Subject: Steering servos for the colleges' vehicle programme

We buy by tender for the region's technical colleges, whose students build and race 1:8 radio-controlled off-road vehicles. We need a standard-size brushless digital servo to steer them, 3,000 in the coming year. Renewal is not guaranteed, so any tooling must pay for itself within that year. Our ceiling is €90 each, delivered.

At 8.4 V it must give 38 kg cm (3.73 N m) at stall and turn at 600° a second, over 90° each side of centre. It pulls a link on a 20 mm arm, works at up to 2.05 N m in bursts and holds 1 N m steadily. Free play must stay under 1.5°. A wheel jammed on a kerb with the command held over must not destroy it. Packs run from 4.8 to 8.4 V, and the supply is good for 9 A. The tracks are dry and dusty; nobody washes the vehicles.

It must fit what we own. The tray is 2 mm plate with a 41 x 21.5 mm opening and screws at 49 x 10 mm. The servo goes in from above, after its lead. There are 30 mm below the tray's top face and 18 mm above it. The shaft stands 10.7 mm from the middle of the screws, toward the lead. Our arms have the 25-tooth, 5.9 mm spline and an M3 screw. Receivers send 1520 µs pulses at 333 Hz through 0.64 mm square pins at 2.54 mm. Mass is 95 g at most.

College technicians change worn gears with hand tools. For the warranty, we must see whether a unit has been opened.

The maker is a small milling and gear-cutting shop. Its finest gear cutter is module 0.3, and it cannot grind inside holes under 3 mm.

**Design reasoning**

## What a 20 mm arm does to a 21 mm wide servo

At stall the link pulls 3.73 / 0.020 = 186 N sideways on the shaft. The working torque of 2.05 N m makes that 103 N. The tray opening limits the body to 40.5 x 21 mm, and the shaft position leaves under 9 mm of radius for the last gear. Torque, heat and bearing load all meet in that space.

## Motor and ratio

I take a bought brushless motor, Ø17 x 16 mm, 4,000 rpm/V, 0.8 ohm, with Hall sensors and a winding thermistor. It gives 60/(2π x 4,000) = 2.39 mN m an ampere, so 19.1 mN m at 8 A. Unlimited, a blocked motor would draw 8.4/0.8 = 10.5 A, more than the supply's 9 A, so the controller holds the winding to 8 A.

With 283:1, stall torque needs a train efficiency of 3.73/(0.0191 x 283) = 69%. I estimate 71 to 79%. Running at about 1 A, the output turns at (8.4 - 0.8) x 4,000/283 = 107 rpm, or 640° a second.

| Choice | Taken | Rejected | Why it loses |
|---|---|---|---|
| Gear stages | four | three | 6.6:1 a stage. An 11:72 last pair with a 17 mm wheel needs module 0.24; the finest cutter is 0.3. An 8:53 pair can be cut, but its flanks would bear about 3,000 MPa at stall |
| Second gear's pin | above the motor pinion | beside it | Needs 2.6 mm between axes plus a wall; the 15.9 mm wheel has 1.5 mm to spare each side |
| Case | milled aluminium | die-cast aluminium | Three tools at an assumed €15,000 each add €15 a servo over one year, and the seats still need milling |
| Case | milled aluminium | moulded plastic | Traps the motor's heat, and needs tools too |
| Angle sensor | potentiometer | magnet and chip | No wear, but a second board and a higher price |

## Four stages on two pins

| Stage | Teeth | Module | Wheel face, mm |
|---|---|---|---|
| 1 | 8:53 | 0.3 | 1 |
| 2 | 13:52 | 0.3 | 1.5 |
| 3 | 11:38 | 0.4 | 2.6 |
| 4 | 11:34 | 0.5 | 5 |

Gears 1 and 3 share a long Ø2.49 pin in the middle. Gear 2 turns on a short Ø1.99 pin that stands on a hood over the motor pinion; its wheel is hat-shaped and drops over the hood. Gear 3's wheel sits on top of its pinion and overhangs the output wheel, with a gap of 0.4 mm between their faces.

Pinions are shifted outward. At +0.6 the undercut limit falls from 17 teeth to 6.8, so eight teeth are sound. The last two stages lose only 0.01 mm a tooth to backlash, against 0.02 in the first two, because play nearest the arm counts most.

The last mesh carries 3.73/0.0085 = 439 N. I estimate its flank pressure at 2,070 MPa at stall, which calls for case-hardened steel and is a short-time load even then. The pinion bores cannot be ground, so they are reamed before hardening and have 0.03 mm of play on the pins.

## Holding the output shaft

A sealed 6 x 10 x 3 bearing sits in the top case. An open 6 x 13 x 3.5 bearing is pressed into the gear's hub and slips onto a post on the deck. Putting it inside the hub saves height, and the post is hollow for the sensor shaft.

Their centres are 9.65 mm apart, with the mesh 2.35 mm above the lower one. The 467 N tooth force splits into 353 N below and 114 N above. The arm, about 5.5 mm above the upper bearing, adds up to 106 and 292 N. The worst totals at stall are 459 N below and 406 N above. The post bends at about 459 x 1.75/19.6 = 41 MPa, which 6061-T6, with a yield strength of about 240 MPa, carries easily.

A tab on the gear meets fixed stops at ±100°, before the potentiometer's 220° track ends.

## Getting heat out and the lead through the tray

Winding loss at stall is 8² x 0.8 = 51 W. It falls with the square of the torque, to about 15 W at 2.05 N m and 3.7 W at 1 N m. The motor stands in a close bore of the middle case, with 0.04 mm of play, so the walls carry its heat away. The board lies flat at the bottom, and a soft pad couples its transistors to the cover.

The lead leaves low, under the board, through a flush grommet. The lead's top is 3.25 mm above the base and must pass under the 2 mm plate. Tipped in lead first, the body, 40.6 mm long over its seals, needs √(40.6² + 5.25²) = 40.9 mm of the 41 mm opening.

Lead and phase wires are soldered to the board. The Hall and potentiometer wires end in small plugs; the potentiometer's wires lie in a loop, so that its plug can be pushed home with the board 15 mm out of the case.

## Pieces at 3,000 a year

| Piece | Material | Process and what it asks |
|---|---|---|
| Middle case | aluminium 6061-T6 | milled from both ends; post, pin seats and lip in one set-up, so the axes stay parallel |
| Top case | aluminium 6061-T6 | milled; bearing seat, bush seats and locating wall in one set-up |
| Bottom cover | aluminium 6061-T6 | milled from plate |
| Output gear | 16MnCr5 | turned, hobbed, spline broached into a neck, hardened, seats ground |
| Pinions 1 to 3, wheels 1 to 3 | 16MnCr5 | turned, hobbed, hardened, ground, the wheels' holes broached; made apart so the hob can run out |
| Motor pinion | 16MnCr5 | turned, broached, hobbed, hardened |
| Gear pins | 100Cr6 | turned, hardened, ground |
| Pin bushes | brass C360 | turned, reamed 0.02 mm over, since pressing closes them |
| Board | FR4 | etched, populated, reflowed |
| Thermal pad | silicone | die-cut |
| Grommet | NBR | compression moulded |

Motor, potentiometer, bearings, screws, shims, connectors and seals are bought.

## Assembly and gear changes

1. Press in the bushes and bearings; screw the potentiometer under the deck.
2. Wire motor, lead and board on the bench. Slide them in from below, and screw the motor to the deck from above.
3. Fit the pad and cover with four M2 x 6 screws.
4. From above: pins, gear 1, shims, gear 2, output gear, gear 3, grease.
5. Close the top with four M2 x 16 screws, calibrate, and stick a seal across each seam.

A technician reaches the gears with one 1.5 mm hex key. Replacing the motor or board means taking the gears out as well, to reach the motor screws. The motor pinion is bonded to its shaft and is changed with the motor, whose wires are soldered. The later gears are loaded harder, but this one wears too, so the maker also supplies motor, pinion, board and lead as one soldered spare. That costs more than a gear, but a college changes it with the hex key and a small cross-head screwdriver: 4 + 2 + 4 = 10 screws and the potentiometer's plug. The new board finds its own centre. When first switched on, with the arm off, it turns the output slowly against both stops at 2 A, about 1 N m, and takes the middle.

## Check against the brief

| Target | Verdict |
|---|---|
| 38 kg cm at stall | To be tested: 69% efficiency needed, 71% at the low estimate |
| 20 mm arm at stall | Missed on bearing rating: upper 406 N against 220, lower 459 against 440. The next upper bearing, Ø12 mm, would leave 0.1 mm of wall in the Ø12.2 mm boss. A wider boss would take a larger one, but its way in from below would cut back the output stops. Ball bearings that hardly turn may carry about twice their static rating if slight roughness does no harm. The upper one, at 406/220 = 1.8 times, is close to that, so before release both bearings must still turn freely after repeated stalls and kerb knocks on a 20 mm arm |
| 2.05 N m in bursts | Missed by 1% on the upper bearing's rating: 223 N against 220. The bearing trial must include these bursts, and a larger bearing is the remedy if it fails. Heating in bursts is to be tested |
| 1 N m steadily | To be tested: about 1.3 N m estimated |
| 600° a second | To be tested: 640° by calculation, without load at 8.4 V and at a guessed 1 A. About 1.7 A would bring it down to 600°, so the train's drag and the motor's rpm/V have to be measured before release |
| ±90° | Met: stops at ±100° |
| Play under 1.5° | To be tested: about 1° estimated |
| Jammed wheel | To be tested: the motor relies on current limit, stall time-out and thermistor; the upper bearing, at 1.8 times its static rating, may be dented |
| 4.8 to 8.4 V, pulse command | To be tested with the controller's program |
| 9 A supply | To be tested: 8 A at most, if the controller's program holds its limit |
| Tray opening | To be tested in the tray: fits once in place, but has under 0.1 mm to spare when tipping |
| 30 mm below, 18 above | Below met: 29.5 mm. Above to be tested with the colleges' arms: the shaft ends at 13.3 mm, which leaves 18 - 13.3 = 4.7 mm for the arm's top and screw head. An M3 cap head takes 3 mm of that, so the arm's top may take 1.7 mm. Lugs 2.5 mm lower on the case would leave 2.2 mm, too little for the head alone |
| Screws, shaft position, spline, plug | Met: slots at 49 x 10 mm; shaft 10.7 mm from their middle, toward the lead; 25 teeth on 5.9 mm, tapped M3; sockets for 0.64 mm pins at 2.54 mm |
| 95 g | To be tested: a similar servo weighs 80 g. Steel cases would add some 65 g |
| Dust | To be tested: sealed upper bearing, but case joints have lips and no gaskets |
| Gear change by hand tools | Met: the output gear and gears 1 to 3 come as ready-pressed spares, and the motor pinion comes with motor, board and lead, so that a college solders nothing. How well a new board finds its centre is to be tested with the controller's program |
| Visible opening | Not shown yet: a seal crosses each seam, but a plain PET label may peel off whole. One that splits or leaves a mark has to be specified |
| €90, tooling repaid in a year | Not costed; milled cases and the potentiometer serve it. Pieces, assembly and delivery have to be priced before we tender, with the grommet's mould and the broaches spread over 3,000 servos |

## Still to be drawn

The model that follows doesn't have these:

- A larger upper bearing, or a stronger lower one, should either fail its trial: boss, way in, hub and output stops have to be worked out together, and release waits for the trial.
- The controller's program, with its 8 A limit, stall time-out and centring, and the board's chips and tracks: the electrical tests need both.
- A seal label that splits or leaves a mark when it is peeled off.

design.py (build123d, millimetres) builds the pieces and their assembly, and ends with product, the parts list, where each made piece names the folder of its shop programs. Its other words: bodies: what moves as one, the first standing still; joins: how the copies of a body hold; joints: a tree, each at 0 in the pose drawn; couples: gears, screws, belts and cables; cables: drawn only; order: each copy with the way it comes from, and how far; show: about six seconds of the product at work; yearly: how many are made in a year; spec: the ratings, loads, sizes and flows of such a product; drives: what moves each axis. Part 1 of 2:

FILE: design.py
"""Standard-size brushless digital servo, 38 kg cm at 8.4 V, in a milled aluminium case."""
import math
from collections import namedtuple

from build123d import *


UP = (Align.CENTER, Align.CENTER, Align.MIN)
DOWN = (Align.CENTER, Align.CENTER, Align.MAX)
FLIP = (180, 0, 0)

# Case
CASE_L, CASE_W, CORNER_R = 40.5, 21, 1
COVER_H, MID_H, TOP_H = 2.8, 20.2, 13.6
Z_MID = COVER_H
Z_TOP = Z_MID + MID_H
SCREW_X, SCREW_Y, SCREW_HOLE = 18, 8.25, 2.2
RECESS_X, RECESS_Y, RECESS_R = 18.75, 9, 4
TOP_RECESS, RECESS_BEVEL = 1.4, 0.4
COVER_RECESS, RECESS_BLEND = 1.3, 1
LINES, LINE_W, LINE_DEPTH = 5, 0.7, 0.25
LINE_PITCH = MID_H / (LINES + 1)
SEAM_BEVEL = 0.1
CROWN_X, CROWN_Y, CROWN_STRAIGHT, CROWN_SIDE_R, CROWN_END_R = 19.4, 9.8, 7.5, 40, 25
BOSS_D, BOSS_H, COLLAR_D, COLLAR_H, BOSS_BEVEL, SHAFT_HOLE = 12.2, 1, 9.6, 0.8, 0.35, 6.6
LABEL_D, LABEL_T, LABEL_HEIGHTS = 7, 0.08, (3.6, 23.2)

# Lugs: standard servo mounting, four keyhole slots at 49 x 10
LUG_SPAN, LUG_Z, LUG_T = 55.2, 6.5, 2.3  # this height leaves 4.7 above the shaft for the arm's top and screw head
SLOT_X, SLOT_Y, SLOT_D, SLOT_MOUTH = 49, 10, 5.4, 2.6

# The room inside the three case pieces, and the lips that locate them
ROOM_L, ROOM_W, ROOM_CUT, ROOM_R = 39.1, 18.8, 5.2, 3.2
LIP_PLAY, LIP_W, LIP_H, COVER_LIP_H, LEAD_IN = 0.04, 0.8, 0.8, 0.5, 0.3
COVER_FLOOR, WELL_L, WELL_W, WELL_CUT = 1.1, 37, 17.2, 5.9
TAP_D, TAP_DEPTH, TAP_CORE, TAP_CORE_DEPTH = 2, 5.5, 1.6, 6.7
SEAT_BEVEL, HOLE_BEVEL = 0.2, 0.15

# Gear train, 283:1
# The backlash comes off each tooth. The trim comes off a pinion's tip circle, and leaves a land of 0.4 module, or 0.3 on the motor's.
Gear = namedtuple("Gear", "module teeth shift backlash trim", defaults=(0,))
SHIFT, PRESSURE_ANGLE, BACKLASH, FINE_BACKLASH = 0.6, 20, 0.02, 0.01
MOTOR_PINION, WHEEL_1 = Gear(0.3, 8, SHIFT, BACKLASH, 0.12), Gear(0.3, 53, -SHIFT, BACKLASH)  # module 0.3 is the finest hob
PINION_1, WHEEL_2 = Gear(0.3, 13, 0.7, BACKLASH, 0.12), Gear(0.3, 52, -0.55, BACKLASH)  # shifted to the centres of the next stage
PINION_2, WHEEL_3 = Gear(0.4, 11, SHIFT, FINE_BACKLASH, 0.13), Gear(0.4, 38, -SHIFT, FINE_BACKLASH)
PINION_3, WHEEL_4 = Gear(0.5, 11, SHIFT, FINE_BACKLASH, 0.16), Gear(0.5, 34, -SHIFT, FINE_BACKLASH)
X_OUT = 10.7
X_CENTRE = X_OUT - WHEEL_4.module * (PINION_3.teeth + WHEEL_4.teeth) / 2
X_HOOD = X_CENTRE - WHEEL_3.module * (PINION_2.teeth + WHEEL_3.teeth) / 2
X_MOTOR = X_CENTRE - WHEEL_1.module * (MOTOR_PINION.teeth + WHEEL_1.teeth) / 2
FACE_1, FACE_2, FACE_3, FACE_4 = 1, 1.5, 2.6, 5
PINION_1_L, PINION_2_L, PINION_3_L, MOTOR_PINION_L = 2.9, 5.3, 8.1, 2.5
# The pinions' teeth run on through their wheels as splines: the ground tips are pressed, the flanks slip.
STUB_1_D, STUB_2_D, STUB_3_D = 4.2, 4.8, 6
STUB_PROUD, PRESS, FLANK_PLAY, MOUTH_BEVEL = 0.1, 0.02, 0.01, 0.1
HAT_D, HAT_BORE, HAT_H, HAT_CROWN = 9, 7, 6.8, 2.2
LONG_SEAT, SHORT_SEAT, PIN_SLIP, PIN_BEVEL = 2.5, 2, 0.01, 0.2  # at stall the long pin bends at 650 MPa
BORE_OVER, BORE_BEVEL = 0.02, 0.1  # too small to grind, the gears' bores are reamed before hardening
BUSH_D, BUSH_L, BUSH_LEAD, BUSH_SEAT, FLANGE_D, FLANGE_T = 4, 1.6, 0.45, 1.7, 5, 0.2
BUSH_OVER = 0.02  # the bushes are reamed over size, since their bores close as they are pressed in
SHIM_D, SHIM_PLAY, SHIM_T = 3.5, 0.1, 0.1  # the shims set the gears' end float

# Middle case, heights from its lower face
DECK, MOTOR_SEAT, BAY_H, BAY_L, BAY_W, BAY_CUT, HORN_R = 19.7, 17.6, 16.7, 38.4, 17.6, 4.4, 3.2
REBATE, RELIEF = 1.4, 1.9
RING_WALL, WINDOW_W, WINDOW_H = 0.9, 7, 7
WHEEL_1_ROOM = 16.46
HOOD_D, HOOD_TOP, PINION_ROOM_D, PINION_ROOM_H = 6.4, 25.6, 4.1, 21.4
HOOD_SEAT, HOOD_PILOT, HOOD_PILOT_DEPTH = 2.7, 1.8, 3.3  # the short pin's bevel stands on the step where the reamed seat ends
STEP_D, STEP_TOP, POST_TOP, POST_HOLE = 7.8, 21.3, 24.7, 3.1
SMALL_TAP, SMALL_HOLE = 1.6, 1.8

# Top case, heights from its lower face
GEAR_ROOM_H, CEILING, UPPER_ROOM_W, UPPER_ROOM_END = 8.5, 11.1, 16.2, -10.4
BEARING_SEAT_TOP, BEARING_WAY, RING_RELIEF = 14, 10.5, 0.2
STOP_ANGLE, TRACK_D, TRACK_CORNER_R = 100, 16.8, 1.3

# Output gear, heights from its lower face. Spline: 25T servo standard, 5.9 across, V teeth, tapped M3
SPLINE_TEETH, SPLINE_D, SPLINE_ROOT, SPLINE_LAND = 25, 5.9, 5.35, 0.1
SHAFT_TOP, SPLINE_L, SPLINE_BEVEL = 18.7, 4.6, 0.5
HORN_TAP, HORN_TAP_DEPTH, HORN_CORE, HORN_CORE_DEPTH = 3, 6, 2.5, 7.5  # depths
HUB_D, HUB_H, SHOULDER_D, SHOULDER_R, SHOULDER_TOP, JOURNAL_TOP, NECK_D = 14.8, 1.6, 6.6, 0.3, 9.8, 12.9, 5.3
SOCKET_L, SOCKET_W, SOCKET_R, SOCKET_DEPTH = 3.6, 2, 0.8, 2.2
TAB_R, TAB_W, TAB_TOP, TAB_BLEND = 7.1, 2.4, 9.4, 2.6  # the stop tab

# Bought units
# A bearing's land is the outside of its inner ring, its rim the inside of its outer ring; the relief clears the inner ring.
Bearing = namedtuple("Bearing", "d width land rim relief ball balls seal")
UPPER_BEARING, LOWER_BEARING = Bearing(10, 3, 7.1, 8.9, 9, 1.2, 10, 0.3), Bearing(13, 3.5, 8, 11, 10, 2, 8, 0)
BEARING_BORE, BEARING_SLIP, BEARING_GRIP = 6, 0.01, 0.01  # the outer rings are pressed (N7), the inner rings slip on (g6)
JOURNAL_D = POST_D = BEARING_BORE - BEARING_SLIP
BEARING_SEAT_D, LOWER_SEAT_D = UPPER_BEARING.d - BEARING_GRIP, LOWER_BEARING.d - BEARING_GRIP
MOTOR_D, MOTOR_L, MOTOR_PLAY, MOTOR_HOLES, MOTOR_BOSS_D, MOTOR_BOSS_H = 17, 16, 0.04, 11, 4, 0.6
ROTOR_D, ROTOR_L, ROTOR_SHAFT, ROTOR_STUB, ROTOR_FLAT, ROTOR_SHOULDER, BOND_GAP = 8, 10, 1.5, 1, 0.4, 1, 0.03
TERMINAL_OUT, TERMINAL_W, TERMINAL_H = 9.2, 6, 3.6
POT_D, POT_H, POT_HOLES, POT_EAR_W, POT_EAR_T, POT_PILOT_D, POT_PILOT_H = 10, 4, 13.4, 3.6, 1.2, 6, 1
POT_SHAFT_D, POT_SHAFT_L, POT_FLAT_L, POT_SLIT, POT_SLIT_L, POT_TAG_X, POT_TAG_L, POT_TAG_PITCH = 3, 10.3, 2.4, 0.5, 7, 3, 1, 1.6
POT_FLATS = SOCKET_W + PRESS  # as fitted: free, the split shaft is 2.1 across, and springs in without play
HEAD_D, HEAD_H, KEY, TOP_SCREW_L, BOTTOM_SCREW_L, SMALL_SCREW_L = 3.8, 1.3, 1.5, 16, 6, 4

# Board and what stands on it
BOARD_T, BOARD_PLAY, BOARD_END = 0.8, 0.15, 17.4
PHASE_X, PHASE_PITCH, LEAD_X, LEAD_PITCH, WIRE_HOLE = 3.9, 3.2, 14.4, 2.2, 1.1
HALL_AT, POT_AT, HALL_WAYS, POT_WAYS = (9.8, 6.1), (9.6, -6.1), 6, 3
SH_PITCH, SH_DEPTH, SH_H, SH_PLUG_H, SH_FLOOR = 1, 2.9, 4.25, 5, 1.3  # JST SH, top entry
PAD_T, PAD_PLAY, PAD_END = 1.5, 0.3, 11  # the transistors sink a quarter into the pad, which keeps the board from rattling

# Lead, grommet and plug. Plug: JR standard, three ways at 2.54
# The lead leaves under the board, through a flush grommet, so that the servo tips lead first into a standard 41 x 21.5 tray
CORE_D, NOTCH_W, NOTCH_H = 1.5, 6.2, 2.8
GROOVE_X, GROOVE_W, GROOVE_L, GROMMET_FLANGE, GROMMET_LAP = 18.25, 1.5, 9.2, 1.4, 0.7  # the cover's groove holds the grommet's flange
NECK_SQUEEZE, LEAD_GRIP = 0.2, 0.1  # a side: the grommet is moulded larger than its notch and tighter than the lead
PLUG_L, PLUG_W, PLUG_H, PLUG_GRIP_L, PLUG_GRIP_W, PLUG_KEY, PLUG_PITCH = 14.3, 7.9, 2.6, 5.1, 8.4, 0.6, 2.54
CAVITY_W, CAVITY_H, CAVITY_START, WINDOW_START, LATCH_START, LATCH_W, PIN_WAY = 1.9, 1.7, 0.7, 3.7, 6.2, 1.2, 1
PLUG_AT, PLUG_TURN = (-19.2, -36.6, 0), -20.5
COIL = [(37.8, -8, 4.9), (45, -7.5, 4.9), (50.6, -10.8, 3.9), (54.4, -16.6, 3.5), (54.9, -23.2, 3.5), (52, -30.3, 3.5),
        (46, -40, 3.5), (40, -46, 3.5), (33.6, -49.5, 3.5), (27.6, -50.4, 3.5), (21.6, -50.6, 3.5), (16.2, -51, 3.5)]  # each turn: x, y, radius

# Heights in the product
Z_DECK = Z_MID + DECK
Z_CEILING = Z_TOP + CEILING
Z_GEAR_1 = Z_DECK + FLANGE_T
Z_GEAR_2 = Z_MID + HOOD_TOP + SHIM_T
Z_GEAR_3 = Z_GEAR_1 + PINION_1_L + SHIM_T
Z_OUT = Z_MID + STEP_TOP
Z_UPPER_BEARING = Z_TOP + BEARING_SEAT_TOP - UPPER_BEARING.width
Z_MOTOR = Z_MID + MOTOR_SEAT
Z_POT = Z_MID + BAY_H
Z_BOARD = Z_MID + COVER_LIP_H
Z_PARTS = Z_BOARD + BOARD_T
Z_LEAD = COVER_FLOOR + NOTCH_H / 2
Z_LONG_PIN = Z_DECK - BUSH_SEAT
Z_SHORT_PIN = Z_MID + HOOD_TOP - HOOD_SEAT - PIN_BEVEL + (SHORT_SEAT - PIN_SLIP - HOOD_PILOT) / 2
END_FLOAT = 0.15
LONG_PIN_L, SHORT_PIN_L = (round(Z_CEILING + BUSH_SEAT - END_FLOAT - z, 2) for z in (Z_LONG_PIN, Z_SHORT_PIN))
NOTCH_TOP = COVER_FLOOR + NOTCH_H - Z_MID
CORNERS = [(sx * SCREW_X, sy * SCREW_Y) for sx in (-1, 1) for sy in (-1, 1)]
RECESSES = [(sx * RECESS_X, sy * RECESS_Y) for sx in (-1, 1) for sy in (-1, 1)]
MOTOR_SCREWS = [(X_MOTOR, s * MOTOR_HOLES / 2) for s in (-1, 1)]
POT_SCREWS = [(X_OUT, s * POT_HOLES / 2) for s in (-1, 1)]
PHASE_HOLES = [(PHASE_X, k * PHASE_PITCH) for k in (-1, 0, 1)]
LEAD_HOLES = [(LEAD_X, k * LEAD_PITCH) for k in (-1, 0, 1)]


def polar(radius, degrees):
    return radius * math.cos(math.radians(degrees)), radius * math.sin(math.radians(degrees))


def tip_d(gear):
    return gear.module * (gear.teeth + 2 + 2 * gear.shift) - gear.trim


def root_d(gear):
    return gear.module * (gear.teeth - 2.5 + 2 * gear.shift)


def flank(gear, outer, thinning):
    """Radius and half tooth angle where the round root ends, and at three places along the involute."""
    alpha, pitch = math.radians(PRESSURE_ANGLE), gear.module * gear.teeth / 2
    base, inner = pitch * math.cos(alpha), root_d(gear) / 2 + 0.25 * gear.module
    thickness = gear.module * (math.pi / 2 + 2 * gear.shift * math.tan(alpha)) - thinning
    involute = lambda a: math.tan(a) - a
    half = lambda r: math.degrees(thickness / (2 * pitch) + involute(alpha) - involute(math.acos(min(1, base / r))))
    start = max(base, inner + 0.1 * gear.module)
    return [(r, half(r)) for r in (inner, start, (start + outer) / 2, outer)]


def teeth(gear):
    """The outline of a spur gear, with a tooth on +X."""
    places, step = flank(gear, tip_d(gear) / 2, gear.backlash), 360 / gear.teeth
    (form, foot), (tip, _) = places[0], places[-1]
    rise, fall = [polar(r, -half) for r, half in places], [polar(r, half) for r, half in places[::-1]]
    with BuildLine() as tooth:
        Line(*rise[:2])
        ThreePointArc(*rise[1:])
        RadiusArc(rise[-1], fall[0], -tip)
        ThreePointArc(*fall[:3])
        Line(*fall[2:])
        ThreePointArc(fall[-1], polar(root_d(gear) / 2, step / 2), polar(form, step - foot))
    with BuildSketch() as outline:
        make_face([edge.rotate(Axis.Z, k * step) for k in range(gear.teeth) for edge in tooth.edges()])
    return outline.sketch


def serration():
    """The outline of the output spline: straight flanks, with a flute on +X."""
    step, tip, root = 360 / SPLINE_TEETH, SPLINE_D / 2, SPLINE_ROOT / 2
    flute, floor = step / 2 - math.degrees(SPLINE_LAND / SPLINE_D), math.degrees(SPLINE_LAND / 2 / SPLINE_ROOT)
    with BuildLine() as tooth:
        Polyline(polar(tip, -flute), polar(root, -floor), polar(root, floor), polar(tip, flute))
        RadiusArc(polar(tip, flute), polar(tip, step - flute), -tip)
    with BuildSketch() as outline:
        make_face([edge.rotate(Axis.Z, k * step) for k in range(SPLINE_TEETH) for edge in tooth.edges()])
    return outline.sketch


def spline_hole(pinion, stub_d):
    """Corners of the broached hole that grips a pinion's shortened teeth by their tips."""
    places, step = flank(pinion, (stub_d - PRESS) / 2, pinion.backlash - FLANK_PLAY), 360 / pinion.teeth
    tooth = [(r, -half) for r, half in places] + [(places[-1][0], 0)] + places[::-1]
    return [polar(r, k * step + half) for k in range(pinion.teeth) for r, half in tooth]


def spline_mouth(stub_d):
    """The countersink, along -Z, that leads a stub into its wheel, to be subtracted."""
    radius = stub_d / 2 + MOUTH_BEVEL
    with BuildPart() as mouth:
        Cone(radius - 1, radius, 1, align=DOWN)
    return mouth.part


def meshed(gear, turn, mate, toward):
    """The angle at which a mate, lying in the direction toward, meshes with a gear turned by turn."""
    return (toward + 180 + ((toward - turn) * gear.teeth - 180) / mate.teeth) % (360 / mate.teeth)


def footprint(length=CASE_L):
    with BuildSketch() as outline:
        RectangleRounded(length, CASE_W, CORNER_R)
    return outline.sketch


def groove_floor():
    with BuildSketch() as outline:
        RectangleRounded(CASE_L - 2 * LINE_DEPTH, CASE_W - 2 * LINE_DEPTH, CORNER_R - LINE_DEPTH)
    return outline.sketch


def octagon(length, width, cut, radius):
    with BuildSketch() as outline:
        Rectangle(length, width)
        chamfer(outline.vertices(), cut)
        fillet(outline.vertices(), radius)
    return outline.sketch


def room(inset=0):
    """The outline that clears the four case screws."""
    return octagon(ROOM_L - 2 * inset, ROOM_W - 2 * inset, ROOM_CUT - inset * (2 - math.sqrt(2)), ROOM_R - inset)


def well(inset=0):
    """The pocket in the bottom cover."""
    return octagon(WELL_L - 2 * inset, WELL_W - 2 * inset, WELL_CUT, ROOM_R)


def board_outline():
    """It ends short of the grommet."""
    with BuildSketch() as outline:
        add(room(BOARD_PLAY))
        split(bisect_by=Plane.YZ.offset(BOARD_END), keep=Keep.BOTTOM)
    return outline.sketch


def relief():
    """What the ledges for the board leave free."""
    return octagon(BAY_L, BAY_W, BAY_CUT, ROOM_R)


def bay():
    """The electronics bay, beside the ring that holds the motor."""
    with BuildSketch() as outline:
        add(relief())
        with Locations((X_MOTOR, 0)):
            Circle(MOTOR_D / 2 + RING_WALL, mode=Mode.SUBTRACT)
            Rectangle(CASE_L, CASE_W, align=(Align.MAX, Align.CENTER), mode=Mode.SUBTRACT)
        fillet(outline.vertices().group_by(Axis.X)[0], HORN_R)
    return outline.sketch


def crown(out=0):
    """The edge of the flat top, or the line that lies so far outside it."""
    with BuildSketch() as outline:
        Rectangle(2 * CROWN_STRAIGHT, 2 * (CROWN_Y + out))
        for side in (-1, 1):
            with BuildSketch(mode=Mode.PRIVATE) as end:
                with Locations((side * (CROWN_STRAIGHT + CASE_L / 2), 0)):
                    Rectangle(CASE_L, 2 * CASE_W)
                with Locations((side * (CROWN_X - CROWN_END_R), 0)):
                    Circle(CROWN_END_R + out, mode=Mode.INTERSECT)
                for edge in (-1, 1):
                    with Locations((side * CROWN_STRAIGHT, edge * (CROWN_Y - CROWN_SIDE_R))):
                        Circle(CROWN_SIDE_R + out, mode=Mode.INTERSECT)
            add(end.sketch)
    return outline.sketch


def lugs():
    with BuildSketch() as outline:
        add(footprint(LUG_SPAN))
        with GridLocations(SLOT_X, SLOT_Y, 2, 2):
            Circle(SLOT_D / 2, mode=Mode.SUBTRACT)
        with GridLocations(LUG_SPAN, SLOT_Y, 2, 2):
            Rectangle(SLOT_D, SLOT_MOUTH, mode=Mode.SUBTRACT)
    return outline.sketch


def stop_track():
    """What the output gear's tab sweeps. Its flanks meet the two flat ends before the sensor reaches its own."""
    with BuildSketch() as outline:
        Polygon((0, 0), *[polar(TRACK_D, k * STOP_ANGLE / 2) for k in range(-2, 3)], align=None)
        for side in (-1, 1):
            Rectangle(TRACK_D, TAB_W, rotation=side * STOP_ANGLE, align=(Align.MIN, Align.CENTER))
        Circle(TRACK_D / 2, mode=Mode.INTERSECT)
        fillet(outline.vertices().group_by(Axis.X)[0], TRACK_CORNER_R)
    return outline.sketch


def upper_room():
    """Room for gear 3's wheel, the bearing's way in and the stop's track."""
    track = stop_track()
    with BuildSketch() as outline:
        with Locations(((UPPER_ROOM_END + X_CENTRE) / 2, 0)):
            SlotCenterToCenter(X_CENTRE - UPPER_ROOM_END, UPPER_ROOM_W)
        with Locations((X_OUT, 0)):
            Circle(BEARING_WAY / 2)
            add(track)
    return outline.sketch


def tab_outline():
    """The output gear's shoulder with the stop tab, which runs on past its turned end."""
    with BuildSketch() as outline:
        Circle(SHOULDER_D / 2)
        Rectangle(TAB_R + 1, TAB_W, align=(Align.MIN, Align.CENTER))
        fillet(outline.vertices().filter_by_position(Axis.X, 0, SHOULDER_D / 2), TAB_BLEND)
    return outline.sketch


def sole():
    """The face that the servo stands on, between the four screw recesses."""
    with BuildSketch() as outline:
        add(footprint())
        with Locations(*RECESSES):
            Circle(RECESS_R, mode=Mode.SUBTRACT)
        fillet(outline.vertices(), RECESS_BLEND)
    return outline.sketch


def scalloped(x, diameter):
    """A round post on the deck, cut back to let gear 1 in."""
    with BuildSketch() as outline:
        with Locations((x, 0)):
            Circle(diameter / 2)
        with Locations((X_CENTRE, 0)):
            Circle(WHEEL_1_ROOM / 2, mode=Mode.SUBTRACT)
    return outline.sketch


def level(part, z):
    """The edges that lie flat at height z."""
    return part.edges().filter_by_position(Axis.Z, z - 0.001, z + 0.001).filter_by(Plane.XY)


def rim(part, z):
    """The outer edges of the largest flat face at height z."""
    return part.faces().filter_by(Plane.XY).filter_by_position(Axis.Z, z - 0.001, z + 0.001).sort_by(SortBy.AREA)[-1].outer_wire().edges()


def circle_at(part, z, diameter):
    return level(part, z).filter_by(GeomType.CIRCLE).filter_by(lambda e: abs(2 * e.radius - diameter) < 0.001)


def seat(diameter, depth, bevel):
    """A flat-bottomed hole along -Z with a bevelled mouth, to be subtracted."""
    with BuildPart() as hole:
        Cylinder(diameter / 2, depth, align=DOWN)
        Cone(diameter / 2, diameter / 2 + bevel, bevel, align=DOWN)
    return hole.part


def make_top_case():
    with BuildPart() as case:
        extrude(footprint(), TOP_H)
        chamfer(rim(case, 0), SEAM_BEVEL)
        extrude(Plane.XY.offset(LUG_Z) * lugs(), LUG_T)
        # Bevelled crown and the recesses for the screw heads
        with BuildPart(mode=Mode.SUBTRACT):
            with Locations((0, 0, TOP_H - TOP_RECESS)):
                Box(LUG_SPAN, 2 * CASE_W, TOP_RECESS, align=UP)
            with BuildPart(mode=Mode.SUBTRACT) as cap:
                extrude(Plane.XY.offset(TOP_H) * crown(2), -3)
                chamfer(level(cap, TOP_H), 2)
        with Locations(*[(x, y, TOP_H) for x, y in RECESSES]):
            add(seat(2 * RECESS_R, TOP_RECESS, RECESS_BEVEL), mode=Mode.SUBTRACT)
        with Locations(*CORNERS):
            Cylinder(SCREW_HOLE / 2, TOP_H, align=UP, mode=Mode.SUBTRACT)
        # Stepped boss round the shaft
        with Locations((X_OUT, 0, TOP_H)):
            Cylinder(BOSS_D / 2, BOSS_H, align=UP)
            Cylinder(COLLAR_D / 2, BOSS_H + COLLAR_H, align=UP)
        chamfer(circle_at(case, TOP_H + BOSS_H, BOSS_D) + circle_at(case, TOP_H + BOSS_H + COLLAR_H, COLLAR_D), BOSS_BEVEL)
        # Gear room, bearing seat and bush seats
        extrude(room(), GEAR_ROOM_H, mode=Mode.SUBTRACT)
        extrude(upper_room(), CEILING, mode=Mode.SUBTRACT)
        with Locations((X_OUT, 0)):
            Cylinder(BEARING_SEAT_D / 2, BEARING_SEAT_TOP, align=UP, mode=Mode.SUBTRACT)
            Cylinder(UPPER_BEARING.relief / 2, BEARING_SEAT_TOP + RING_RELIEF, align=UP, mode=Mode.SUBTRACT)
            Cylinder(SHAFT_HOLE / 2, 2 * TOP_H, align=UP, mode=Mode.SUBTRACT)
        with Locations(*[Location((x, 0, CEILING), FLIP) for x in (X_CENTRE, X_HOOD)]):
            add(seat(BUSH_D, BUSH_SEAT, SEAT_BEVEL), mode=Mode.SUBTRACT)
        with Locations((X_OUT, 0, CEILING)):
            Cone(BEARING_SEAT_D / 2 + SEAT_BEVEL, BEARING_SEAT_D / 2, SEAT_BEVEL, align=UP, mode=Mode.SUBTRACT)
    return case.part


def make_middle_case():
    with BuildPart() as case:
        extrude(footprint(), MID_H)
        chamfer(rim(case, 0) + rim(case, MID_H), SEAM_BEVEL)
        # Five grooves round the walls
        with BuildSketch(*[Plane.XY.offset(k * LINE_PITCH - LINE_W / 2) for k in range(1, LINES + 1)]):
            Rectangle(LUG_SPAN, 2 * CASE_W)
            add(groove_floor(), mode=Mode.SUBTRACT)
        extrude(amount=LINE_W, mode=Mode.SUBTRACT)
        # Locating lip, deck, hood and output post
        extrude(Plane.XY.offset(MID_H) * room(LIP_PLAY), LIP_H)
        chamfer(rim(case, MID_H + LIP_H), LEAD_IN)
        extrude(Plane.XY.offset(DECK) * room(LIP_W), MID_H, mode=Mode.SUBTRACT)
        for x, diameter, top in ((X_HOOD, HOOD_D, HOOD_TOP), (X_OUT, STEP_D, STEP_TOP)):
            extrude(Plane.XY.offset(DECK) * scalloped(x, diameter), top - DECK)
        with Locations((X_OUT, 0, STEP_TOP)):
            Cylinder(POST_D / 2, POST_TOP - STEP_TOP, align=UP)
        chamfer(circle_at(case, POST_TOP, POST_D), LEAD_IN)
        with Locations((X_CENTRE, 0, DECK)):
            add(seat(BUSH_D, BUSH_SEAT, SEAT_BEVEL), mode=Mode.SUBTRACT)
        with Locations((X_HOOD, 0, HOOD_TOP)):
            add(seat(SHORT_SEAT, HOOD_SEAT, HOLE_BEVEL), mode=Mode.SUBTRACT)
            Cylinder(HOOD_PILOT / 2, HOOD_PILOT_DEPTH, align=DOWN, mode=Mode.SUBTRACT)
        # Board rebate, electronics bay, motor bore and the ways for the wires
        extrude(room(), REBATE, mode=Mode.SUBTRACT)
        extrude(relief(), RELIEF, mode=Mode.SUBTRACT)
        extrude(bay(), BAY_H, mode=Mode.SUBTRACT)
        with Locations((X_MOTOR, 0)):
            Cylinder(MOTOR_D / 2, MOTOR_SEAT, align=UP, mode=Mode.SUBTRACT)
            Cylinder(PINION_ROOM_D / 2, PINION_ROOM_H, align=UP, mode=Mode.SUBTRACT)
        with Locations((X_MOTOR, 0, RELIEF)):
            Cone(MOTOR_D / 2 + SEAT_BEVEL, MOTOR_D / 2, SEAT_BEVEL, align=UP, mode=Mode.SUBTRACT)
        with Locations((X_MOTOR + MOTOR_D / 2, 0)):
            Box(WINDOW_W, WINDOW_W, WINDOW_H, align=UP, mode=Mode.SUBTRACT)
        with Locations((CASE_L / 2, 0)):
            Box(NOTCH_W, NOTCH_W, NOTCH_TOP, align=UP, mode=Mode.SUBTRACT)
        with Locations((X_OUT, 0, BAY_H)):
            Cylinder(POT_PILOT_D / 2, POT_PILOT_H, align=UP, mode=Mode.SUBTRACT)
            Cylinder(POST_HOLE / 2, MID_H, align=UP, mode=Mode.SUBTRACT)
        for places, diameter in ((MOTOR_SCREWS, SMALL_HOLE), (POT_SCREWS, SMALL_TAP)):
            with Locations(*places):
                Cylinder(diameter / 2, DECK, align=UP, mode=Mode.SUBTRACT)
        # M2 threads in both ends of each corner
        with Locations(*CORNERS), Locations(Location((0, 0, MID_H)), Rotation(FLIP)):
            add(seat(TAP_D, TAP_DEPTH, HOLE_BEVEL), mode=Mode.SUBTRACT)
            Cylinder(TAP_CORE / 2, TAP_CORE_DEPTH, align=DOWN, mode=Mode.SUBTRACT)
    return case.part


def make_bottom_cover():
    with BuildPart() as cover:
        extrude(sole(), COVER_RECESS)
        extrude(Plane.XY.offset(COVER_RECESS) * footprint(), COVER_H - COVER_RECESS)
        chamfer(rim(cover, COVER_H), SEAM_BEVEL)
        # The lip locates the cover and holds the board up
        extrude(Plane.XY.offset(COVER_H) * room(LIP_PLAY), COVER_LIP_H)
        chamfer(rim(cover, COVER_H + COVER_LIP_H), LEAD_IN)
        # Pocket, and the grommet's notch and groove
        with BuildSketch(Plane.XY.offset(COVER_FLOOR)):
            add(well())
            with Locations((CASE_L / 2, 0)):
                Rectangle(NOTCH_W, NOTCH_W)
            with Locations((GROOVE_X, 0)):
                SlotOverall(GROOVE_L, GROOVE_W, rotation=90)
        extrude(amount=COVER_H, mode=Mode.SUBTRACT)
        with Locations(*CORNERS):
            Cylinder(SCREW_HOLE / 2, COVER_H, align=UP, mode=Mode.SUBTRACT)
    return cover.part


def make_output_gear():
    wheel_top, spline_r = HUB_H + FACE_4, SPLINE_D / 2
    with BuildPart() as gear:
        # Stop tab, with a round root
        with Locations((0, 0, HUB_H)):
            Cylinder(TAB_R + 3, FACE_4, align=UP)
        extrude(Plane.XY.offset(wheel_top) * tab_outline(), TAB_TOP - wheel_top)
        fillet(level(gear, wheel_top).filter_by(lambda e: math.hypot((e @ 0.5).X, (e @ 0.5).Y) < TAB_R + 2), SHOULDER_R)
        Cylinder(TAB_R, TAB_TOP, align=UP, mode=Mode.INTERSECT)
        # Spline
        extrude(Plane.XY.offset(SHAFT_TOP) * serration(), -SPLINE_L)
        with BuildSketch(Plane.XZ):
            Polygon((spline_r + 1, SHAFT_TOP), (spline_r - SPLINE_BEVEL, SHAFT_TOP), (spline_r + 1, SHAFT_TOP - SPLINE_BEVEL - 1), align=None)
        revolve(axis=Axis.Z, mode=Mode.SUBTRACT)
        # Hub, wheel, shoulder, journal and the neck that the spline's broach runs out in
        Cylinder(HUB_D / 2, HUB_H, align=UP)
        extrude(Plane.XY.offset(HUB_H) * teeth(WHEEL_4), FACE_4)
        Cylinder(SHOULDER_D / 2, SHOULDER_TOP, align=UP)
        Cylinder(JOURNAL_D / 2, JOURNAL_TOP, align=UP)
        chamfer(circle_at(gear, JOURNAL_TOP, JOURNAL_D), LEAD_IN)
        Cylinder(NECK_D / 2, SHAFT_TOP - SPLINE_L, align=UP)
        with Locations((0, 0, SHAFT_TOP)):
            add(seat(HORN_TAP, HORN_TAP_DEPTH, HOLE_BEVEL), mode=Mode.SUBTRACT)
            Hole(HORN_CORE / 2, HORN_CORE_DEPTH)
        # Lower bearing seat and sensor socket
        with Locations(Rotation(FLIP)):
            add(seat(LOWER_SEAT_D, LOWER_BEARING.width, LEAD_IN), mode=Mode.SUBTRACT)
        Cylinder(LOWER_BEARING.relief / 2, LOWER_BEARING.width + RING_RELIEF, align=UP, mode=Mode.SUBTRACT)
        with BuildSketch():
            RectangleRounded(SOCKET_L, SOCKET_W, SOCKET_R)
        extrude(amount=LOWER_BEARING.width + RING_RELIEF + SOCKET_DEPTH, mode=Mode.SUBTRACT)
    return gear.part


def pinion(gear, length, pin_seat, stub_d, stub_l, stub_on_top=False):
    """A pinion whose teeth are turned down, with a lead-in, where its wheel sits"""
    bore, stub_r, beyond = pin_seat + BORE_OVER, stub_d / 2, tip_d(gear)
    turned_off = [(stub_r - LEAD_IN, 0), (beyond, 0), (beyond, stub_l), (stub_r, stub_l), (stub_r, LEAD_IN)]
    with BuildPart() as piece:
        extrude(teeth(gear), length)
        with BuildSketch(Plane.XZ):
            Polygon(*[(r, length - z if stub_on_top else z) for r, z in turned_off], align=None)
        revolve(axis=Axis.Z, mode=Mode.SUBTRACT)
        Hole(bore / 2)
        chamfer(circle_at(piece, 0, bore) + circle_at(piece, length, bore), BORE_BEVEL)
    return piece.part


def wheel(gear, face, on, stub_d):
    """A flat wheel with a splined hole, countersunk on top"""
    with BuildPart() as piece:
        with BuildSketch():
            add(teeth(gear))
            Polygon(*spline_hole(on, stub_d), align=None, mode=Mode.SUBTRACT)
        extrude(amount=face)
        with Locations((0, 0, face)):
            add(spline_mouth(stub_d), mode=Mode.SUBTRACT)
    return piece.part


def make_pinion_1():
    return pinion(PINION_1, PINION_1_L, LONG_SEAT, STUB_1_D, FACE_1 + STUB_PROUD)


def make_pinion_2():
    return pinion(PINION_2, PINION_2_L, SHORT_SEAT, STUB_2_D, HAT_CROWN + STUB_PROUD)


def make_pinion_3():
    return pinion(PINION_3, PINION_3_L, LONG_SEAT, STUB_3_D, FACE_3 + STUB_PROUD, stub_on_top=True)


def make_wheel_1():
    return wheel(WHEEL_1, FACE_1, PINION_1, STUB_1_D)


def make_wheel_2():
    """Hat-shaped, to sit over the hood"""
    with BuildPart() as hat:
        extrude(teeth(WHEEL_2), FACE_2)
        Cylinder(HAT_D / 2, HAT_H, align=UP)
        chamfer(circle_at(hat, HAT_H, HAT_D), LEAD_IN)
        Cylinder(HAT_BORE / 2, HAT_H - HAT_CROWN, align=UP, mode=Mode.SUBTRACT)
        chamfer(circle_at(hat, 0, HAT_BORE), LEAD_IN)
        with BuildSketch():
            Polygon(*spline_hole(PINION_2, STUB_2_D), align=None)
        extrude(amount=HAT_H, mode=Mode.SUBTRACT)
        with Locations((0, 0, HAT_H)):
            add(spline_mouth(STUB_2_D), mode=Mode.SUBTRACT)
    return hat.part


def make_wheel_3():
    return wheel(WHEEL_3, FACE_3, PINION_3, STUB_3_D)


def rotor_stub(play=0):
    """The end of the motor's shaft. Its flat drives the pinion, which retaining compound keeps on."""
    with BuildSketch() as outline:
        Circle((ROTOR_STUB - play) / 2)
        split(bisect_by=Plane.YZ.offset(ROTOR_FLAT - play / 2), keep=Keep.BOTTOM)
    return outline.sketch


def make_motor_pinion():
    with BuildPart() as piece:
        extrude(teeth(MOTOR_PINION), MOTOR_PINION_L)
        extrude(rotor_stub(), MOTOR_PINION_L, mode=Mode.SUBTRACT)
    return piece.part


def gear_pin(pin_seat, length):
    with BuildPart() as pin:
        Cylinder((pin_seat - PIN_SLIP) / 2, length, align=UP)
        chamfer(pin.edges().filter_by(GeomType.CIRCLE), PIN_BEVEL)
    return pin.part


def make_long_pin():
    return gear_pin(LONG_SEAT, LONG_PIN_L)


def make_short_pin():
    return gear_pin(SHORT_SEAT, SHORT_PIN_L)


def pin_bush(pin_seat):
    bore = pin_seat + BUSH_OVER
    with BuildPart() as bush:
        Cylinder((BUSH_D + PRESS) / 2, BUSH_L, align=DOWN)
        chamfer(circle_at(bush, -BUSH_L, BUSH_D + PRESS), BUSH_LEAD)
        Cylinder(FLANGE_D / 2, FLANGE_T, align=UP)
        Hole(bore / 2)
        chamfer(circle_at(bush, FLANGE_T, bore), HOLE_BEVEL)
    return bush.part


def make_bush():
    return pin_bush(LONG_SEAT)


def make_short_bush():
    return pin_bush(SHORT_SEAT)


def pin_shim(pin_seat):
    with BuildPart() as shim:
        Cylinder(SHIM_D / 2, SHIM_T, align=UP)
        Hole((pin_seat + SHIM_PLAY) / 2)
    return shim.part


def make_shim():
    return pin_shim(LONG_SEAT)


def make_short_shim():
    return pin_shim(SHORT_SEAT)


def inner_ring(bearing):
    with BuildPart() as ring:
        Cylinder(bearing.land / 2, bearing.width, align=UP)
        Hole(BEARING_BORE / 2)
        chamfer(ring.edges().filter_by(GeomType.CIRCLE), 0.1)
        with Locations((0, 0, bearing.width / 2)):
            Torus((BEARING_BORE + bearing.d) / 4, bearing.ball / 2 + 0.02, mode=Mode.SUBTRACT)
    return ring.part


def outer_ring(bearing):
    """The balls, their cage and the seals are drawn with this ring"""
    track, middle = (BEARING_BORE + bearing.d) / 4, bearing.width / 2
    with BuildPart() as ring:
        Cylinder(bearing.d / 2, bearing.width, align=UP)
        Hole(bearing.rim / 2)
        chamfer(ring.edges().filter_by(GeomType.CIRCLE), 0.1)
        with BuildSketch(Plane.XY.offset(middle)):
            Circle(track + 0.25)
            Circle(track - 0.25, mode=Mode.SUBTRACT)
        extrude(amount=0.15, both=True)
        with Locations((0, 0, middle)), PolarLocations(track, bearing.balls, 180 / bearing.balls):
            Sphere(bearing.ball / 2, rotation=(0, 0, 90))
        if bearing.seal:
            with BuildSketch(*[Plane.XY.offset(middle + side * (middle - bearing.seal)) for side in (-1, 1)]):
                Circle(bearing.rim / 2)
                Circle(bearing.land / 2 + 0.02, mode=Mode.SUBTRACT)
            extrude(amount=bearing.seal / 2, both=True)
    return ring.part


def make_inner_ring():
    return inner_ring(UPPER_BEARING)


def make_outer_ring():
    return outer_ring(UPPER_BEARING)


def make_lower_inner_ring():
    return inner_ring(LOWER_BEARING)


def make_lower_outer_ring():
    return outer_ring(LOWER_BEARING)


def make_motor_stator():
    with BuildPart() as motor:
        Cylinder((MOTOR_D - MOTOR_PLAY) / 2, MOTOR_L, align=DOWN)
        chamfer(motor.edges().filter_by(GeomType.CIRCLE), LEAD_IN)
        Cylinder(MOTOR_BOSS_D / 2, MOTOR_BOSS_H, align=UP)
        with Locations((0, 0, 1 - MOTOR_L)):
            Box(TERMINAL_OUT, TERMINAL_W, TERMINAL_H, align=(Align.MIN, Align.CENTER, Align.MIN))
        with Locations((0, 0, -MOTOR_L / 2)):
            Cylinder(ROTOR_D / 2 + 0.2, ROTOR_L + 0.1, mode=Mode.SUBTRACT)
        Hole(ROTOR_SHAFT / 2 + 0.02)
        with GridLocations(0, MOTOR_HOLES, 1, 2):
            Hole(SMALL_TAP / 2, 2.5)
    return motor.part


def make_motor_rotor():
    with BuildPart() as rotor:
        with Locations((0, 0, -MOTOR_L / 2)):
            Cylinder(ROTOR_D / 2, ROTOR_L)
        with Locations((0, 0, ROTOR_SHOULDER)):
            Cylinder(ROTOR_SHAFT / 2, MOTOR_L + ROTOR_SHOULDER - 0.3, align=DOWN)
        extrude(Plane.XY.offset(ROTOR_SHOULDER) * rotor_stub(BOND_GAP), MOTOR_PINION_L)
        chamfer(level(rotor, ROTOR_SHOULDER + MOTOR_PINION_L).filter_by(GeomType.CIRCLE), 0.1)
    return rotor.part


def make_pot_body():
    with BuildPart() as pot:
        Cylinder(POT_D / 2, POT_H, align=DOWN)
        with BuildSketch():
            SlotCenterToCenter(POT_HOLES, POT_EAR_W, rotation=90)
            with GridLocations(0, POT_HOLES, 1, 2):
                Circle(SMALL_HOLE / 2, mode=Mode.SUBTRACT)
        extrude(amount=-POT_EAR_T)
        Cylinder(POT_PILOT_D / 2 - 0.03, POT_PILOT_H - 0.1, align=UP)
        with Locations((POT_TAG_X, 0, -POT_H)), GridLocations(0, POT_TAG_PITCH, 1, POT_WAYS):
            Box(0.3, 0.9, POT_TAG_L, align=DOWN)
        Hole(POT_SHAFT_D / 2 + 0.02, POT_H - 1)
        with Locations((0, 0, -POT_H / 2)):
            Cylinder(POT_SHAFT_D + 0.2, 1.1, mode=Mode.SUBTRACT)
    return pot.part


def make_pot_shaft():
    with BuildPart() as shaft:
        with Locations((0, 0, -POT_H / 2)):
            Cylinder(POT_SHAFT_D, 1)
            Cylinder(POT_SHAFT_D / 2, POT_SHAFT_L + POT_H / 2, align=UP)
        chamfer(level(shaft, POT_SHAFT_L), LEAD_IN)
        with Locations((0, 0, POT_SHAFT_L)), GridLocations(0, POT_FLATS + POT_SHAFT_D, 1, 2):
            Box(2 * POT_SHAFT_D, POT_SHAFT_D, POT_FLAT_L, align=DOWN, mode=Mode.SUBTRACT)
        with Locations((0, 0, POT_SHAFT_L)):
            Box(2 * POT_SHAFT_D, POT_SLIT, POT_SLIT_L, align=DOWN, mode=Mode.SUBTRACT)
        chamfer(level(shaft, POT_SHAFT_L).filter_by(Axis.X).filter_by(lambda e: abs(e.center().Y) > POT_SLIT), HOLE_BEVEL)
    return shaft.part


def case_screw(length):
    with BuildPart() as screw:
        Cylinder(HEAD_D / 2, HEAD_H, align=UP)
        fillet(level(screw, HEAD_H), 0.35)
        Cylinder(TAP_D / 2, length, align=DOWN)
        chamfer(level(screw, -length), 0.24)
        with BuildSketch(Plane.XY.offset(HEAD_H)):
            RegularPolygon(KEY / 2, 6, major_radius=False)
        extrude(amount=-1, mode=Mode.SUBTRACT)
    return screw.part


def make_top_screw():
    return case_screw(TOP_SCREW_L)


def make_bottom_screw():
    return case_screw(BOTTOM_SCREW_L)


def make_small_screw():
    with BuildPart() as screw:
        Cylinder(1.6, 1.3, align=UP)
        fillet(level(screw, 1.3), 0.7)
        Cylinder(SMALL_TAP / 2, SMALL_SCREW_L, align=DOWN)
        chamfer(level(screw, -SMALL_SCREW_L), 0.19)
        with BuildSketch(Plane.XY.offset(1.3)):
            Rectangle(1.6, 0.4)
            Rectangle(0.4, 1.6)
        extrude(amount=-0.8, mode=Mode.SUBTRACT)
    return screw.part


def make_board():
    with BuildPart() as board:
        extrude(board_outline(), BOARD_T)
        with Locations(*PHASE_HOLES, *LEAD_HOLES):
            Hole(WIRE_HOLE / 2)
    return board.part


def plug_section(ways, play=0):
    """A JST SH plug seen from above, with its two polarising ribs."""
    with BuildSketch() as outline:
        Rectangle((ways + 0.8) * SH_PITCH + play, 1.7 + play)
        with Locations((0, 0.6)):
            Rectangle((ways + 1.4) * SH_PITCH + play, 0.5 + play)
    return outline.sketch


def socket(ways):
    with BuildPart() as piece:
        Box((ways + 2) * SH_PITCH, SH_DEPTH, SH_H, align=UP)
        extrude(Plane.XY.offset(SH_FLOOR) * plug_section(ways), SH_H, mode=Mode.SUBTRACT)
    return piece.part


def wire_plug(ways):
    with BuildPart() as piece:
        extrude(plug_section(ways, PRESS), SH_PLUG_H)
        with Locations((0, 0, SH_PLUG_H)):
            Box((ways + 2) * SH_PITCH, 2.4, 1, align=DOWN)
            with GridLocations(SH_PITCH, 0, ways, 1):
                Box(0.7, 0.9, 2, align=DOWN, mode=Mode.SUBTRACT)
    return piece.part


def make_hall_socket():
    return socket(HALL_WAYS)


def make_hall_plug():
    return wire_plug(HALL_WAYS)


def make_pot_socket():
    return socket(POT_WAYS)


def make_pot_plug():
    return wire_plug(POT_WAYS)


def make_thermal_pad():
    with BuildPart() as pad:
        extrude(well(PAD_PLAY), PAD_T)
        split(bisect_by=Plane.YZ.offset(PAD_END), keep=Keep.BOTTOM)
    return pad.part


def lead_way():
    """The hole in the grommet that grips the flat lead."""
    with BuildSketch(Plane.YZ) as outline:
        SlotOverall(3 * CORE_D - 2 * LEAD_GRIP, CORE_D - 2 * LEAD_GRIP)
    return outline.sketch


def make_grommet():
    """The origin is on the lead, at the outer face of the case"""
    wall, inward = (CASE_L - GROOVE_W) / 2 - GROOVE_X, (Align.MAX, Align.CENTER, Align.CENTER)
    with BuildPart() as grommet:
        Box(wall, NOTCH_W + 2 * NECK_SQUEEZE, NOTCH_H + 2 * NECK_SQUEEZE, align=inward)
        with Locations((-wall, 0)):
            Box(GROMMET_FLANGE, NOTCH_W + 2 * GROMMET_LAP, NOTCH_H, align=inward)
        extrude(lead_way(), -wall - GROMMET_FLANGE, mode=Mode.SUBTRACT)
    return grommet.part


def make_plug_housing():
    """Lies along +X from its mouth, latches up."""
    along, latch_end = (Align.MIN, Align.CENTER, Align.MIN), PLUG_L - PLUG_GRIP_L
    floor = (PLUG_H - CAVITY_H) / 2
    with BuildPart() as plug:
        Box(latch_end, PLUG_W, PLUG_H, align=along)
        chamfer(level(plug, 0).filter_by(Axis.X), PLUG_KEY)
        chamfer(plug.faces().sort_by(Axis.X)[0].edges(), 0.2)
        with Locations((latch_end, 0)):
            Box(PLUG_GRIP_L, PLUG_GRIP_W, PLUG_H, align=along)
        with GridLocations(0, PLUG_PITCH, 1, 3):
            with Locations((CAVITY_START, 0, floor)):
                Box(PLUG_L, CAVITY_W, CAVITY_H, align=along, mode=Mode.SUBTRACT)
            with Locations((0, 0, (PLUG_H - PIN_WAY) / 2)):
                Box(PLUG_L, PIN_WAY, PIN_WAY, align=along, mode=Mode.SUBTRACT)
            with Locations((WINDOW_START, 0, floor)):
                Box(latch_end - WINDOW_START, CAVITY_W, PLUG_H, align=along, mode=Mode.SUBTRACT)
            with Locations((LATCH_START, 0, floor + CAVITY_H)):
                Box(latch_end - LATCH_START, LATCH_W, floor, align=along)
            with Locations((LATCH_START, 0, floor + CAVITY_H - 0.4)):
                Box(1, LATCH_W, 0.4, align=along)
    return plug.part


def make_plug_contact():
    """A box socket for a 0.64 square pin, with its crimp barrel."""
    along, box_l = (Align.MIN, Align.CENTER, Align.CENTER), LATCH_START - CAVITY_START
    with BuildPart() as contact:
        Box(box_l, CAVITY_W - 0.3, CAVITY_H, align=along)
        Box(box_l - 0.3, CAVITY_W - 0.7, CAVITY_H - 0.4, align=along, mode=Mode.SUBTRACT)
        with Locations((box_l - 1.7, 0, CAVITY_H / 2)):
            Box(1.5, 1, 0.5, align=along)
        with Locations((box_l, 0, -0.4)):
            Box(3, CAVITY_W - 0.5, CAVITY_H - 0.8, align=along)
        with BuildSketch(Plane.YZ.offset(box_l + 3)):
            Circle(CAVITY_H / 2)
            Circle(CORE_D / 2, mode=Mode.SUBTRACT)
        extrude(amount=3)
    return contact.part


def make_seal_label():
    with BuildPart() as label:
        Cylinder(LABEL_D / 2, LABEL_T, align=UP)
    return label.part

TURN_3 = meshed(WHEEL_4, 0, PINION_3, 180)
TURN_2 = meshed(WHEEL_3, TURN_3, PINION_2, 180)
TURN_1 = meshed(WHEEL_2, TURN_2, PINION_1, 0)
TURN_MOTOR = meshed(WHEEL_1, TURN_1, MOTOR_PINION, 180)
PLUG = Location(PLUG_AT, (0, 0, PLUG_TURN))

if __name__ == "__main__":
    top_screw, bottom_screw, small_screw = make_top_screw(), make_bottom_screw(), make_small_screw()
    bush, contact, label = make_bush(), make_plug_contact(), make_seal_label()
    assembly = Compound(children=[
        Location((0, 0, Z_MID)) * make_middle_case(),  # Middle case-1
        Location((0, 0, Z_TOP)) * make_top_case(),  # Top case-1
        Location((0, 0, 0)) * make_bottom_cover(),  # Bottom cover-1
        *[Location((x, y, Z_TOP + TOP_H - TOP_RECESS)) * top_screw for x, y in CORNERS],  # Top screw
        *[Location((x, y, COVER_RECESS), FLIP) * bottom_screw for x, y in CORNERS],  # Bottom screw
        Location((X_OUT, 0, Z_OUT)) * make_output_gear(),  # Output gear-1
        Location((X_OUT, 0, Z_UPPER_BEARING)) * make_inner_ring(),  # Bearing inner ring-1
        Location((X_OUT, 0, Z_UPPER_BEARING)) * make_outer_ring(),  # Bearing outer ring-1
        Location((X_OUT, 0, Z_OUT)) * make_lower_inner_ring(),  # Lower bearing inner ring-1
        Location((X_OUT, 0, Z_OUT)) * make_lower_outer_ring(),  # Lower bearing outer ring-1
        Location((X_CENTRE, 0, Z_GEAR_3), (0, 0, TURN_3)) * make_pinion_3(),  # Third pinion-1
        Location((X_CENTRE, 0, Z_GEAR_3 + PINION_3_L - STUB_PROUD), (180, 0, -TURN_3)) * make_wheel_3(),  # Third wheel-1
        Location((X_HOOD, 0, Z_GEAR_2), (0, 0, TURN_2)) * make_pinion_2(),  # Second pinion-1
        Location((X_HOOD, 0, Z_GEAR_2 + STUB_PROUD + HAT_CROWN - HAT_H), (0, 0, TURN_2)) * make_wheel_2(),  # Second wheel-1
        Location((X_CENTRE, 0, Z_GEAR_1), (0, 0, TURN_1)) * make_pinion_1(),  # First pinion-1
        Location((X_CENTRE, 0, Z_GEAR_1 + STUB_PROUD), (0, 0, TURN_1)) * make_wheel_1(),  # First wheel-1
        Location((X_CENTRE, 0, Z_LONG_PIN)) * make_long_pin(),  # Long gear pin-1
        Location((X_HOOD, 0, Z_SHORT_PIN)) * make_short_pin(),  # Short gear pin-1
        Location((X_CENTRE, 0, Z_DECK)) * bush,  # Pin bush-1
        Location((X_CENTRE, 0, Z_CEILING), FLIP) * bush,  # Pin bush-2
        Location((X_HOOD, 0, Z_CEILING), FLIP) * make_short_bush(),  # Short pin bush-1
        Location((X_CENTRE, 0, Z_GEAR_3 - SHIM_T)) * make_shim(),  # Shim-1
        Location((X_HOOD, 0, Z_GEAR_2 - SHIM_T)) * make_short_shim(),  # Short pin shim-1
        Location((X_MOTOR, 0, Z_MOTOR)) * make_motor_stator(),  # Motor stator-1
        Location((X_MOTOR, 0, Z_MOTOR), (0, 0, TURN_MOTOR)) * make_motor_rotor(),  # Motor rotor-1
        Location((X_MOTOR, 0, Z_MOTOR + ROTOR_SHOULDER), (0, 0, TURN_MOTOR)) * make_motor_pinion(),  # Motor pinion-1
        *[Location((x, y, Z_DECK)) * small_screw for x, y in MOTOR_SCREWS],  # Pan screw
        *[Location((x, y, Z_POT - POT_EAR_T), FLIP) * small_screw for x, y in POT_SCREWS],  # Pan screw
        Location((X_OUT, 0, Z_POT)) * make_pot_body(),  # Potentiometer body-1
        Location((X_OUT, 0, Z_POT)) * make_pot_shaft(),  # Potentiometer shaft-1
        Location((0, 0, Z_BOARD)) * make_board(),  # Driver board-1
        Location((*HALL_AT, Z_PARTS)) * make_hall_socket(),  # Hall socket-1
        Location((*HALL_AT, Z_PARTS + SH_FLOOR)) * make_hall_plug(),  # Hall plug-1
        Location((*POT_AT, Z_PARTS), (0, 0, 180)) * make_pot_socket(),  # Sensor socket-1
        Location((*POT_AT, Z_PARTS + SH_FLOOR), (0, 0, 180)) * make_pot_plug(),  # Sensor plug-1
        Location((0, 0, COVER_FLOOR)) * make_thermal_pad(),  # Thermal pad-1
        Location((CASE_L / 2, 0, Z_LEAD)) * make_grommet(),  # Grommet-1
        PLUG * make_plug_housing(),  # Plug housing-1
        *[PLUG * Location((CAVITY_START, k * PLUG_PITCH, PLUG_H / 2)) * contact for k in (-1, 0, 1)],  # Plug contact
        *[Location((-CASE_L / 2, 0, z), (0, -90, 0)) * label for z in LABEL_HEIGHTS],  # Inspection seal
    ])


def point(at, heading):
    return ["case", [round(v, 2) for v in Vector(at)], [round(v, 3) for v in Vector(heading).normalized()]]


def coil_place(turn, core):
    """Where a core of the flat lead lies after so many turns; at whole turns it passes over the top."""
    k = min(max(math.floor(turn), 0), len(COIL) - 2)
    near = [Vector(COIL[i]) if 0 <= i < len(COIL) else 2 * Vector(COIL[j]) - Vector(COIL[2 * j - i]) for i, j in ((k - 1, k), (k, k), (k + 1, k), (k + 2, k + 1))]
    t, before, after = turn - k, (near[2] - near[0]) / 2, (near[3] - near[1]) / 2
    x, y, radius = near[1] + (near[2] - near[1]) * t * t * (3 - 2 * t) + before * t * (1 - t) ** 2 + after * t * t * (t - 1)
    heading = before * (1 - t) + after * t
    axis = Vector(heading.X, heading.Y).normalized()
    up, left = polar(radius, 360 * turn)
    return Vector(x, y, radius + CORE_D / 2 + up) + Vector(-axis.Y, axis.X) * left + axis * core * CORE_D


def lead_core(core, colour):
    """From its hole in the board through the grommet and twelve turns to its contact. core: -1 signal, 0 plus, 1 ground."""
    turns = [k / 6 for k in range(-2, 6 * len(COIL) - 4)]
    in_plug = lambda x: (PLUG * Location((x, core * PLUG_PITCH, PLUG_H / 2))).position
    to_plug = polar(-1, PLUG_TURN)
    way = [point((LEAD_X, core * LEAD_PITCH, Z_BOARD), (1, 0, -0.8)),
           point((GROOVE_X - GROOVE_W / 2, core * CORE_D, Z_LEAD), (1, 0, 0)),
           point((CASE_L / 2 + 1, core * CORE_D, Z_LEAD), (1, 0, 0)),
           point((28, 1.2 + 1.45 * core, 3.6 - 0.4 * core), (1, 0.05, 0.2)),
           point((33.4 + 0.8 * core, -0.8 + 1.2 * core, 4 + 0.5 * core), (1, -1, -0.2)),
           *[point(coil_place(t, core), coil_place(t + 0.01, core) - coil_place(t - 0.01, core)) for t in turns],
           point((10.2 - 0.6 * core, -51 - 1.1 * core, 1.5 - 0.7 * core), (-1, 0.5, 0)),
           point((2.6, -46.4 + 0.6 * core, 1.9 - 1.15 * core), (-1, 0.55 + 0.25 * core, 0)),
           point(in_plug(PLUG_L), to_plug),
           point(in_plug(PLUG_L - 4), to_plug)]
    return {"d": CORE_D, "finish": colour, "through": way}


def phase_wire(k, colour):
    """Short, since motor and board are wired on the bench and go in together."""
    return {"d": 0.8, "finish": colour, "through": [
        point((X_MOTOR + TERMINAL_OUT, 2.2 * k, Z_MOTOR - MOTOR_L + 2.4), (1, 0, 0)),
        point((PHASE_X, k * PHASE_PITCH, Z_PARTS), (0, 0, -1))]}


def hall_wire(k, colour):
    """k counts from the middle of the plug."""
    plug = Vector(*HALL_AT, Z_PARTS + SH_FLOOR + SH_PLUG_H) + Vector(k * SH_PITCH, 0)
    return {"d": 0.5, "finish": colour, "through": [
        point((X_MOTOR + TERMINAL_OUT, -0.6 * k, Z_MOTOR - MOTOR_L + 3.8), (1, 0, 0)),
        point((1.6, -0.6 * k, 10.2), (0, 0, 1)),
        point((3.2 + 0.2 * k, 3 - 0.4 * k, 14.2 + 0.55 * k), (0.7, 1, 0.3)),
        point((7.4 + 0.6 * k, plug.Y, 13.6 + 0.4 * k), (1, 0, -0.6)),
        point(plug, (0, 0, -1))]}


def pot_wire(k, colour):
    """It lies in a loop, which lets the board stand 15 out of the case while the plug is pushed home."""
    plug = Vector(*POT_AT, Z_PARTS + SH_FLOOR + SH_PLUG_H) + Vector(-k * SH_PITCH, 0)
    return {"d": 0.5, "finish": colour, "through": [
        point((X_OUT + POT_TAG_X, k * POT_TAG_PITCH, Z_POT - POT_H - POT_TAG_L), (0, 0, -1)),
        point((15.6, 1.6 + 1.2 * k, 11.6), (1, 0.8, 0)),
        point((17.4, 3.2 + 0.7 * k, 14.4), (0, 0, 1)),
        point((17.4, 0, 17.4 + 0.7 * k), (0, -1, 0)),
        point((13.6, -5.6, 15 + 0.7 * k), (-1, -0.4, -0.45)),
        point(plug, (0, 0, -1))]}


def copies(name, *numbers):
    return [f"{name}-{n}" for n in numbers]


def thread(male, d, pitch, start, end):
    return {"male": male, "d": d, "pitch": pitch, "from": list(start), "to": list(end)}


def hinge(name, x, z, **more):
    return {"name": name, "type": "hinge", "on": "case", "moves": name, "at": [x, 0, z], "axis": [0, 0, 1], **more}


def mesh(follows, drive, gear, mate, between):
    return {"follows": follows, "drive": drive, "ratio": -mate.teeth / gear.teeth, "between": between}


def put(names, way, travel):
    return {"put": names, "from": list(way), "travel": travel}


ABOVE, BELOW = (0, 0, 1), (0, 0, -1)
CASE = {"material": "aluminium 6061-T6", "finish": "black anodised"}
GEAR_STEEL = {"material": "case-hardening steel 16MnCr5", "finish": "steel"}
BRASS = {"material": "brass C360", "finish": "brass"}
PIN_STEEL = {"material": "bearing steel 100Cr6", "finish": "steel"}
# At stall the last mesh puts 350 N on the lower bearing (static rating 440 N) and 120 N on the upper (220 N). A 20 mm arm adds up to
# 110 N and 290 N: the upper bearing, the largest that the boss takes, then has a static safety of 0.5, and of 1 at the working torque.
MR106 = {"bought": "ball bearing MR106-2RS, sealed, 6 x 10 x 3", "finish": "steel", "material": "steel"}
OPEN_686 = {"bought": "ball bearing 618/6 open, 6 x 13 x 3.5", "finish": "steel", "material": "steel"}
MOTOR = {"bought": "brushless motor 1716 with Hall sensors and winding thermistor, 8.4 V, 4000 rpm/V, 0.8 ohm", "material": "steel"}
POT = {"bought": "servo potentiometer 5 kohm, 220 degrees, split shaft with flats"}
SERVO_PLUG = {"bought": "JR servo plug, 3 ways at 2.54, with crimp sockets"}
NYLON = {"material": "PA6", "finish": "ivory plastic"}
SCREW_STEEL = {"material": "stainless steel 304", "finish": "stainless steel"}

product = {
    "name": "Brushless digital RC servo, standard size, 38 kg cm",
    "yearly": 3000,
    "pieces": {
        "Middle case": {"folder": "middle_case", **CASE},
        "Top case": {"folder": "top_case", **CASE},
        "Bottom cover": {"folder": "bottom_cover", **CASE},
        "Output gear": {"folder": "output_gear", **GEAR_STEEL, "finish": "dark steel"},
        "Third pinion": {"folder": "pinion_3", **GEAR_STEEL},
        "Third wheel": {"folder": "wheel_3", **GEAR_STEEL},
        "Second pinion": {"folder": "pinion_2", **GEAR_STEEL},
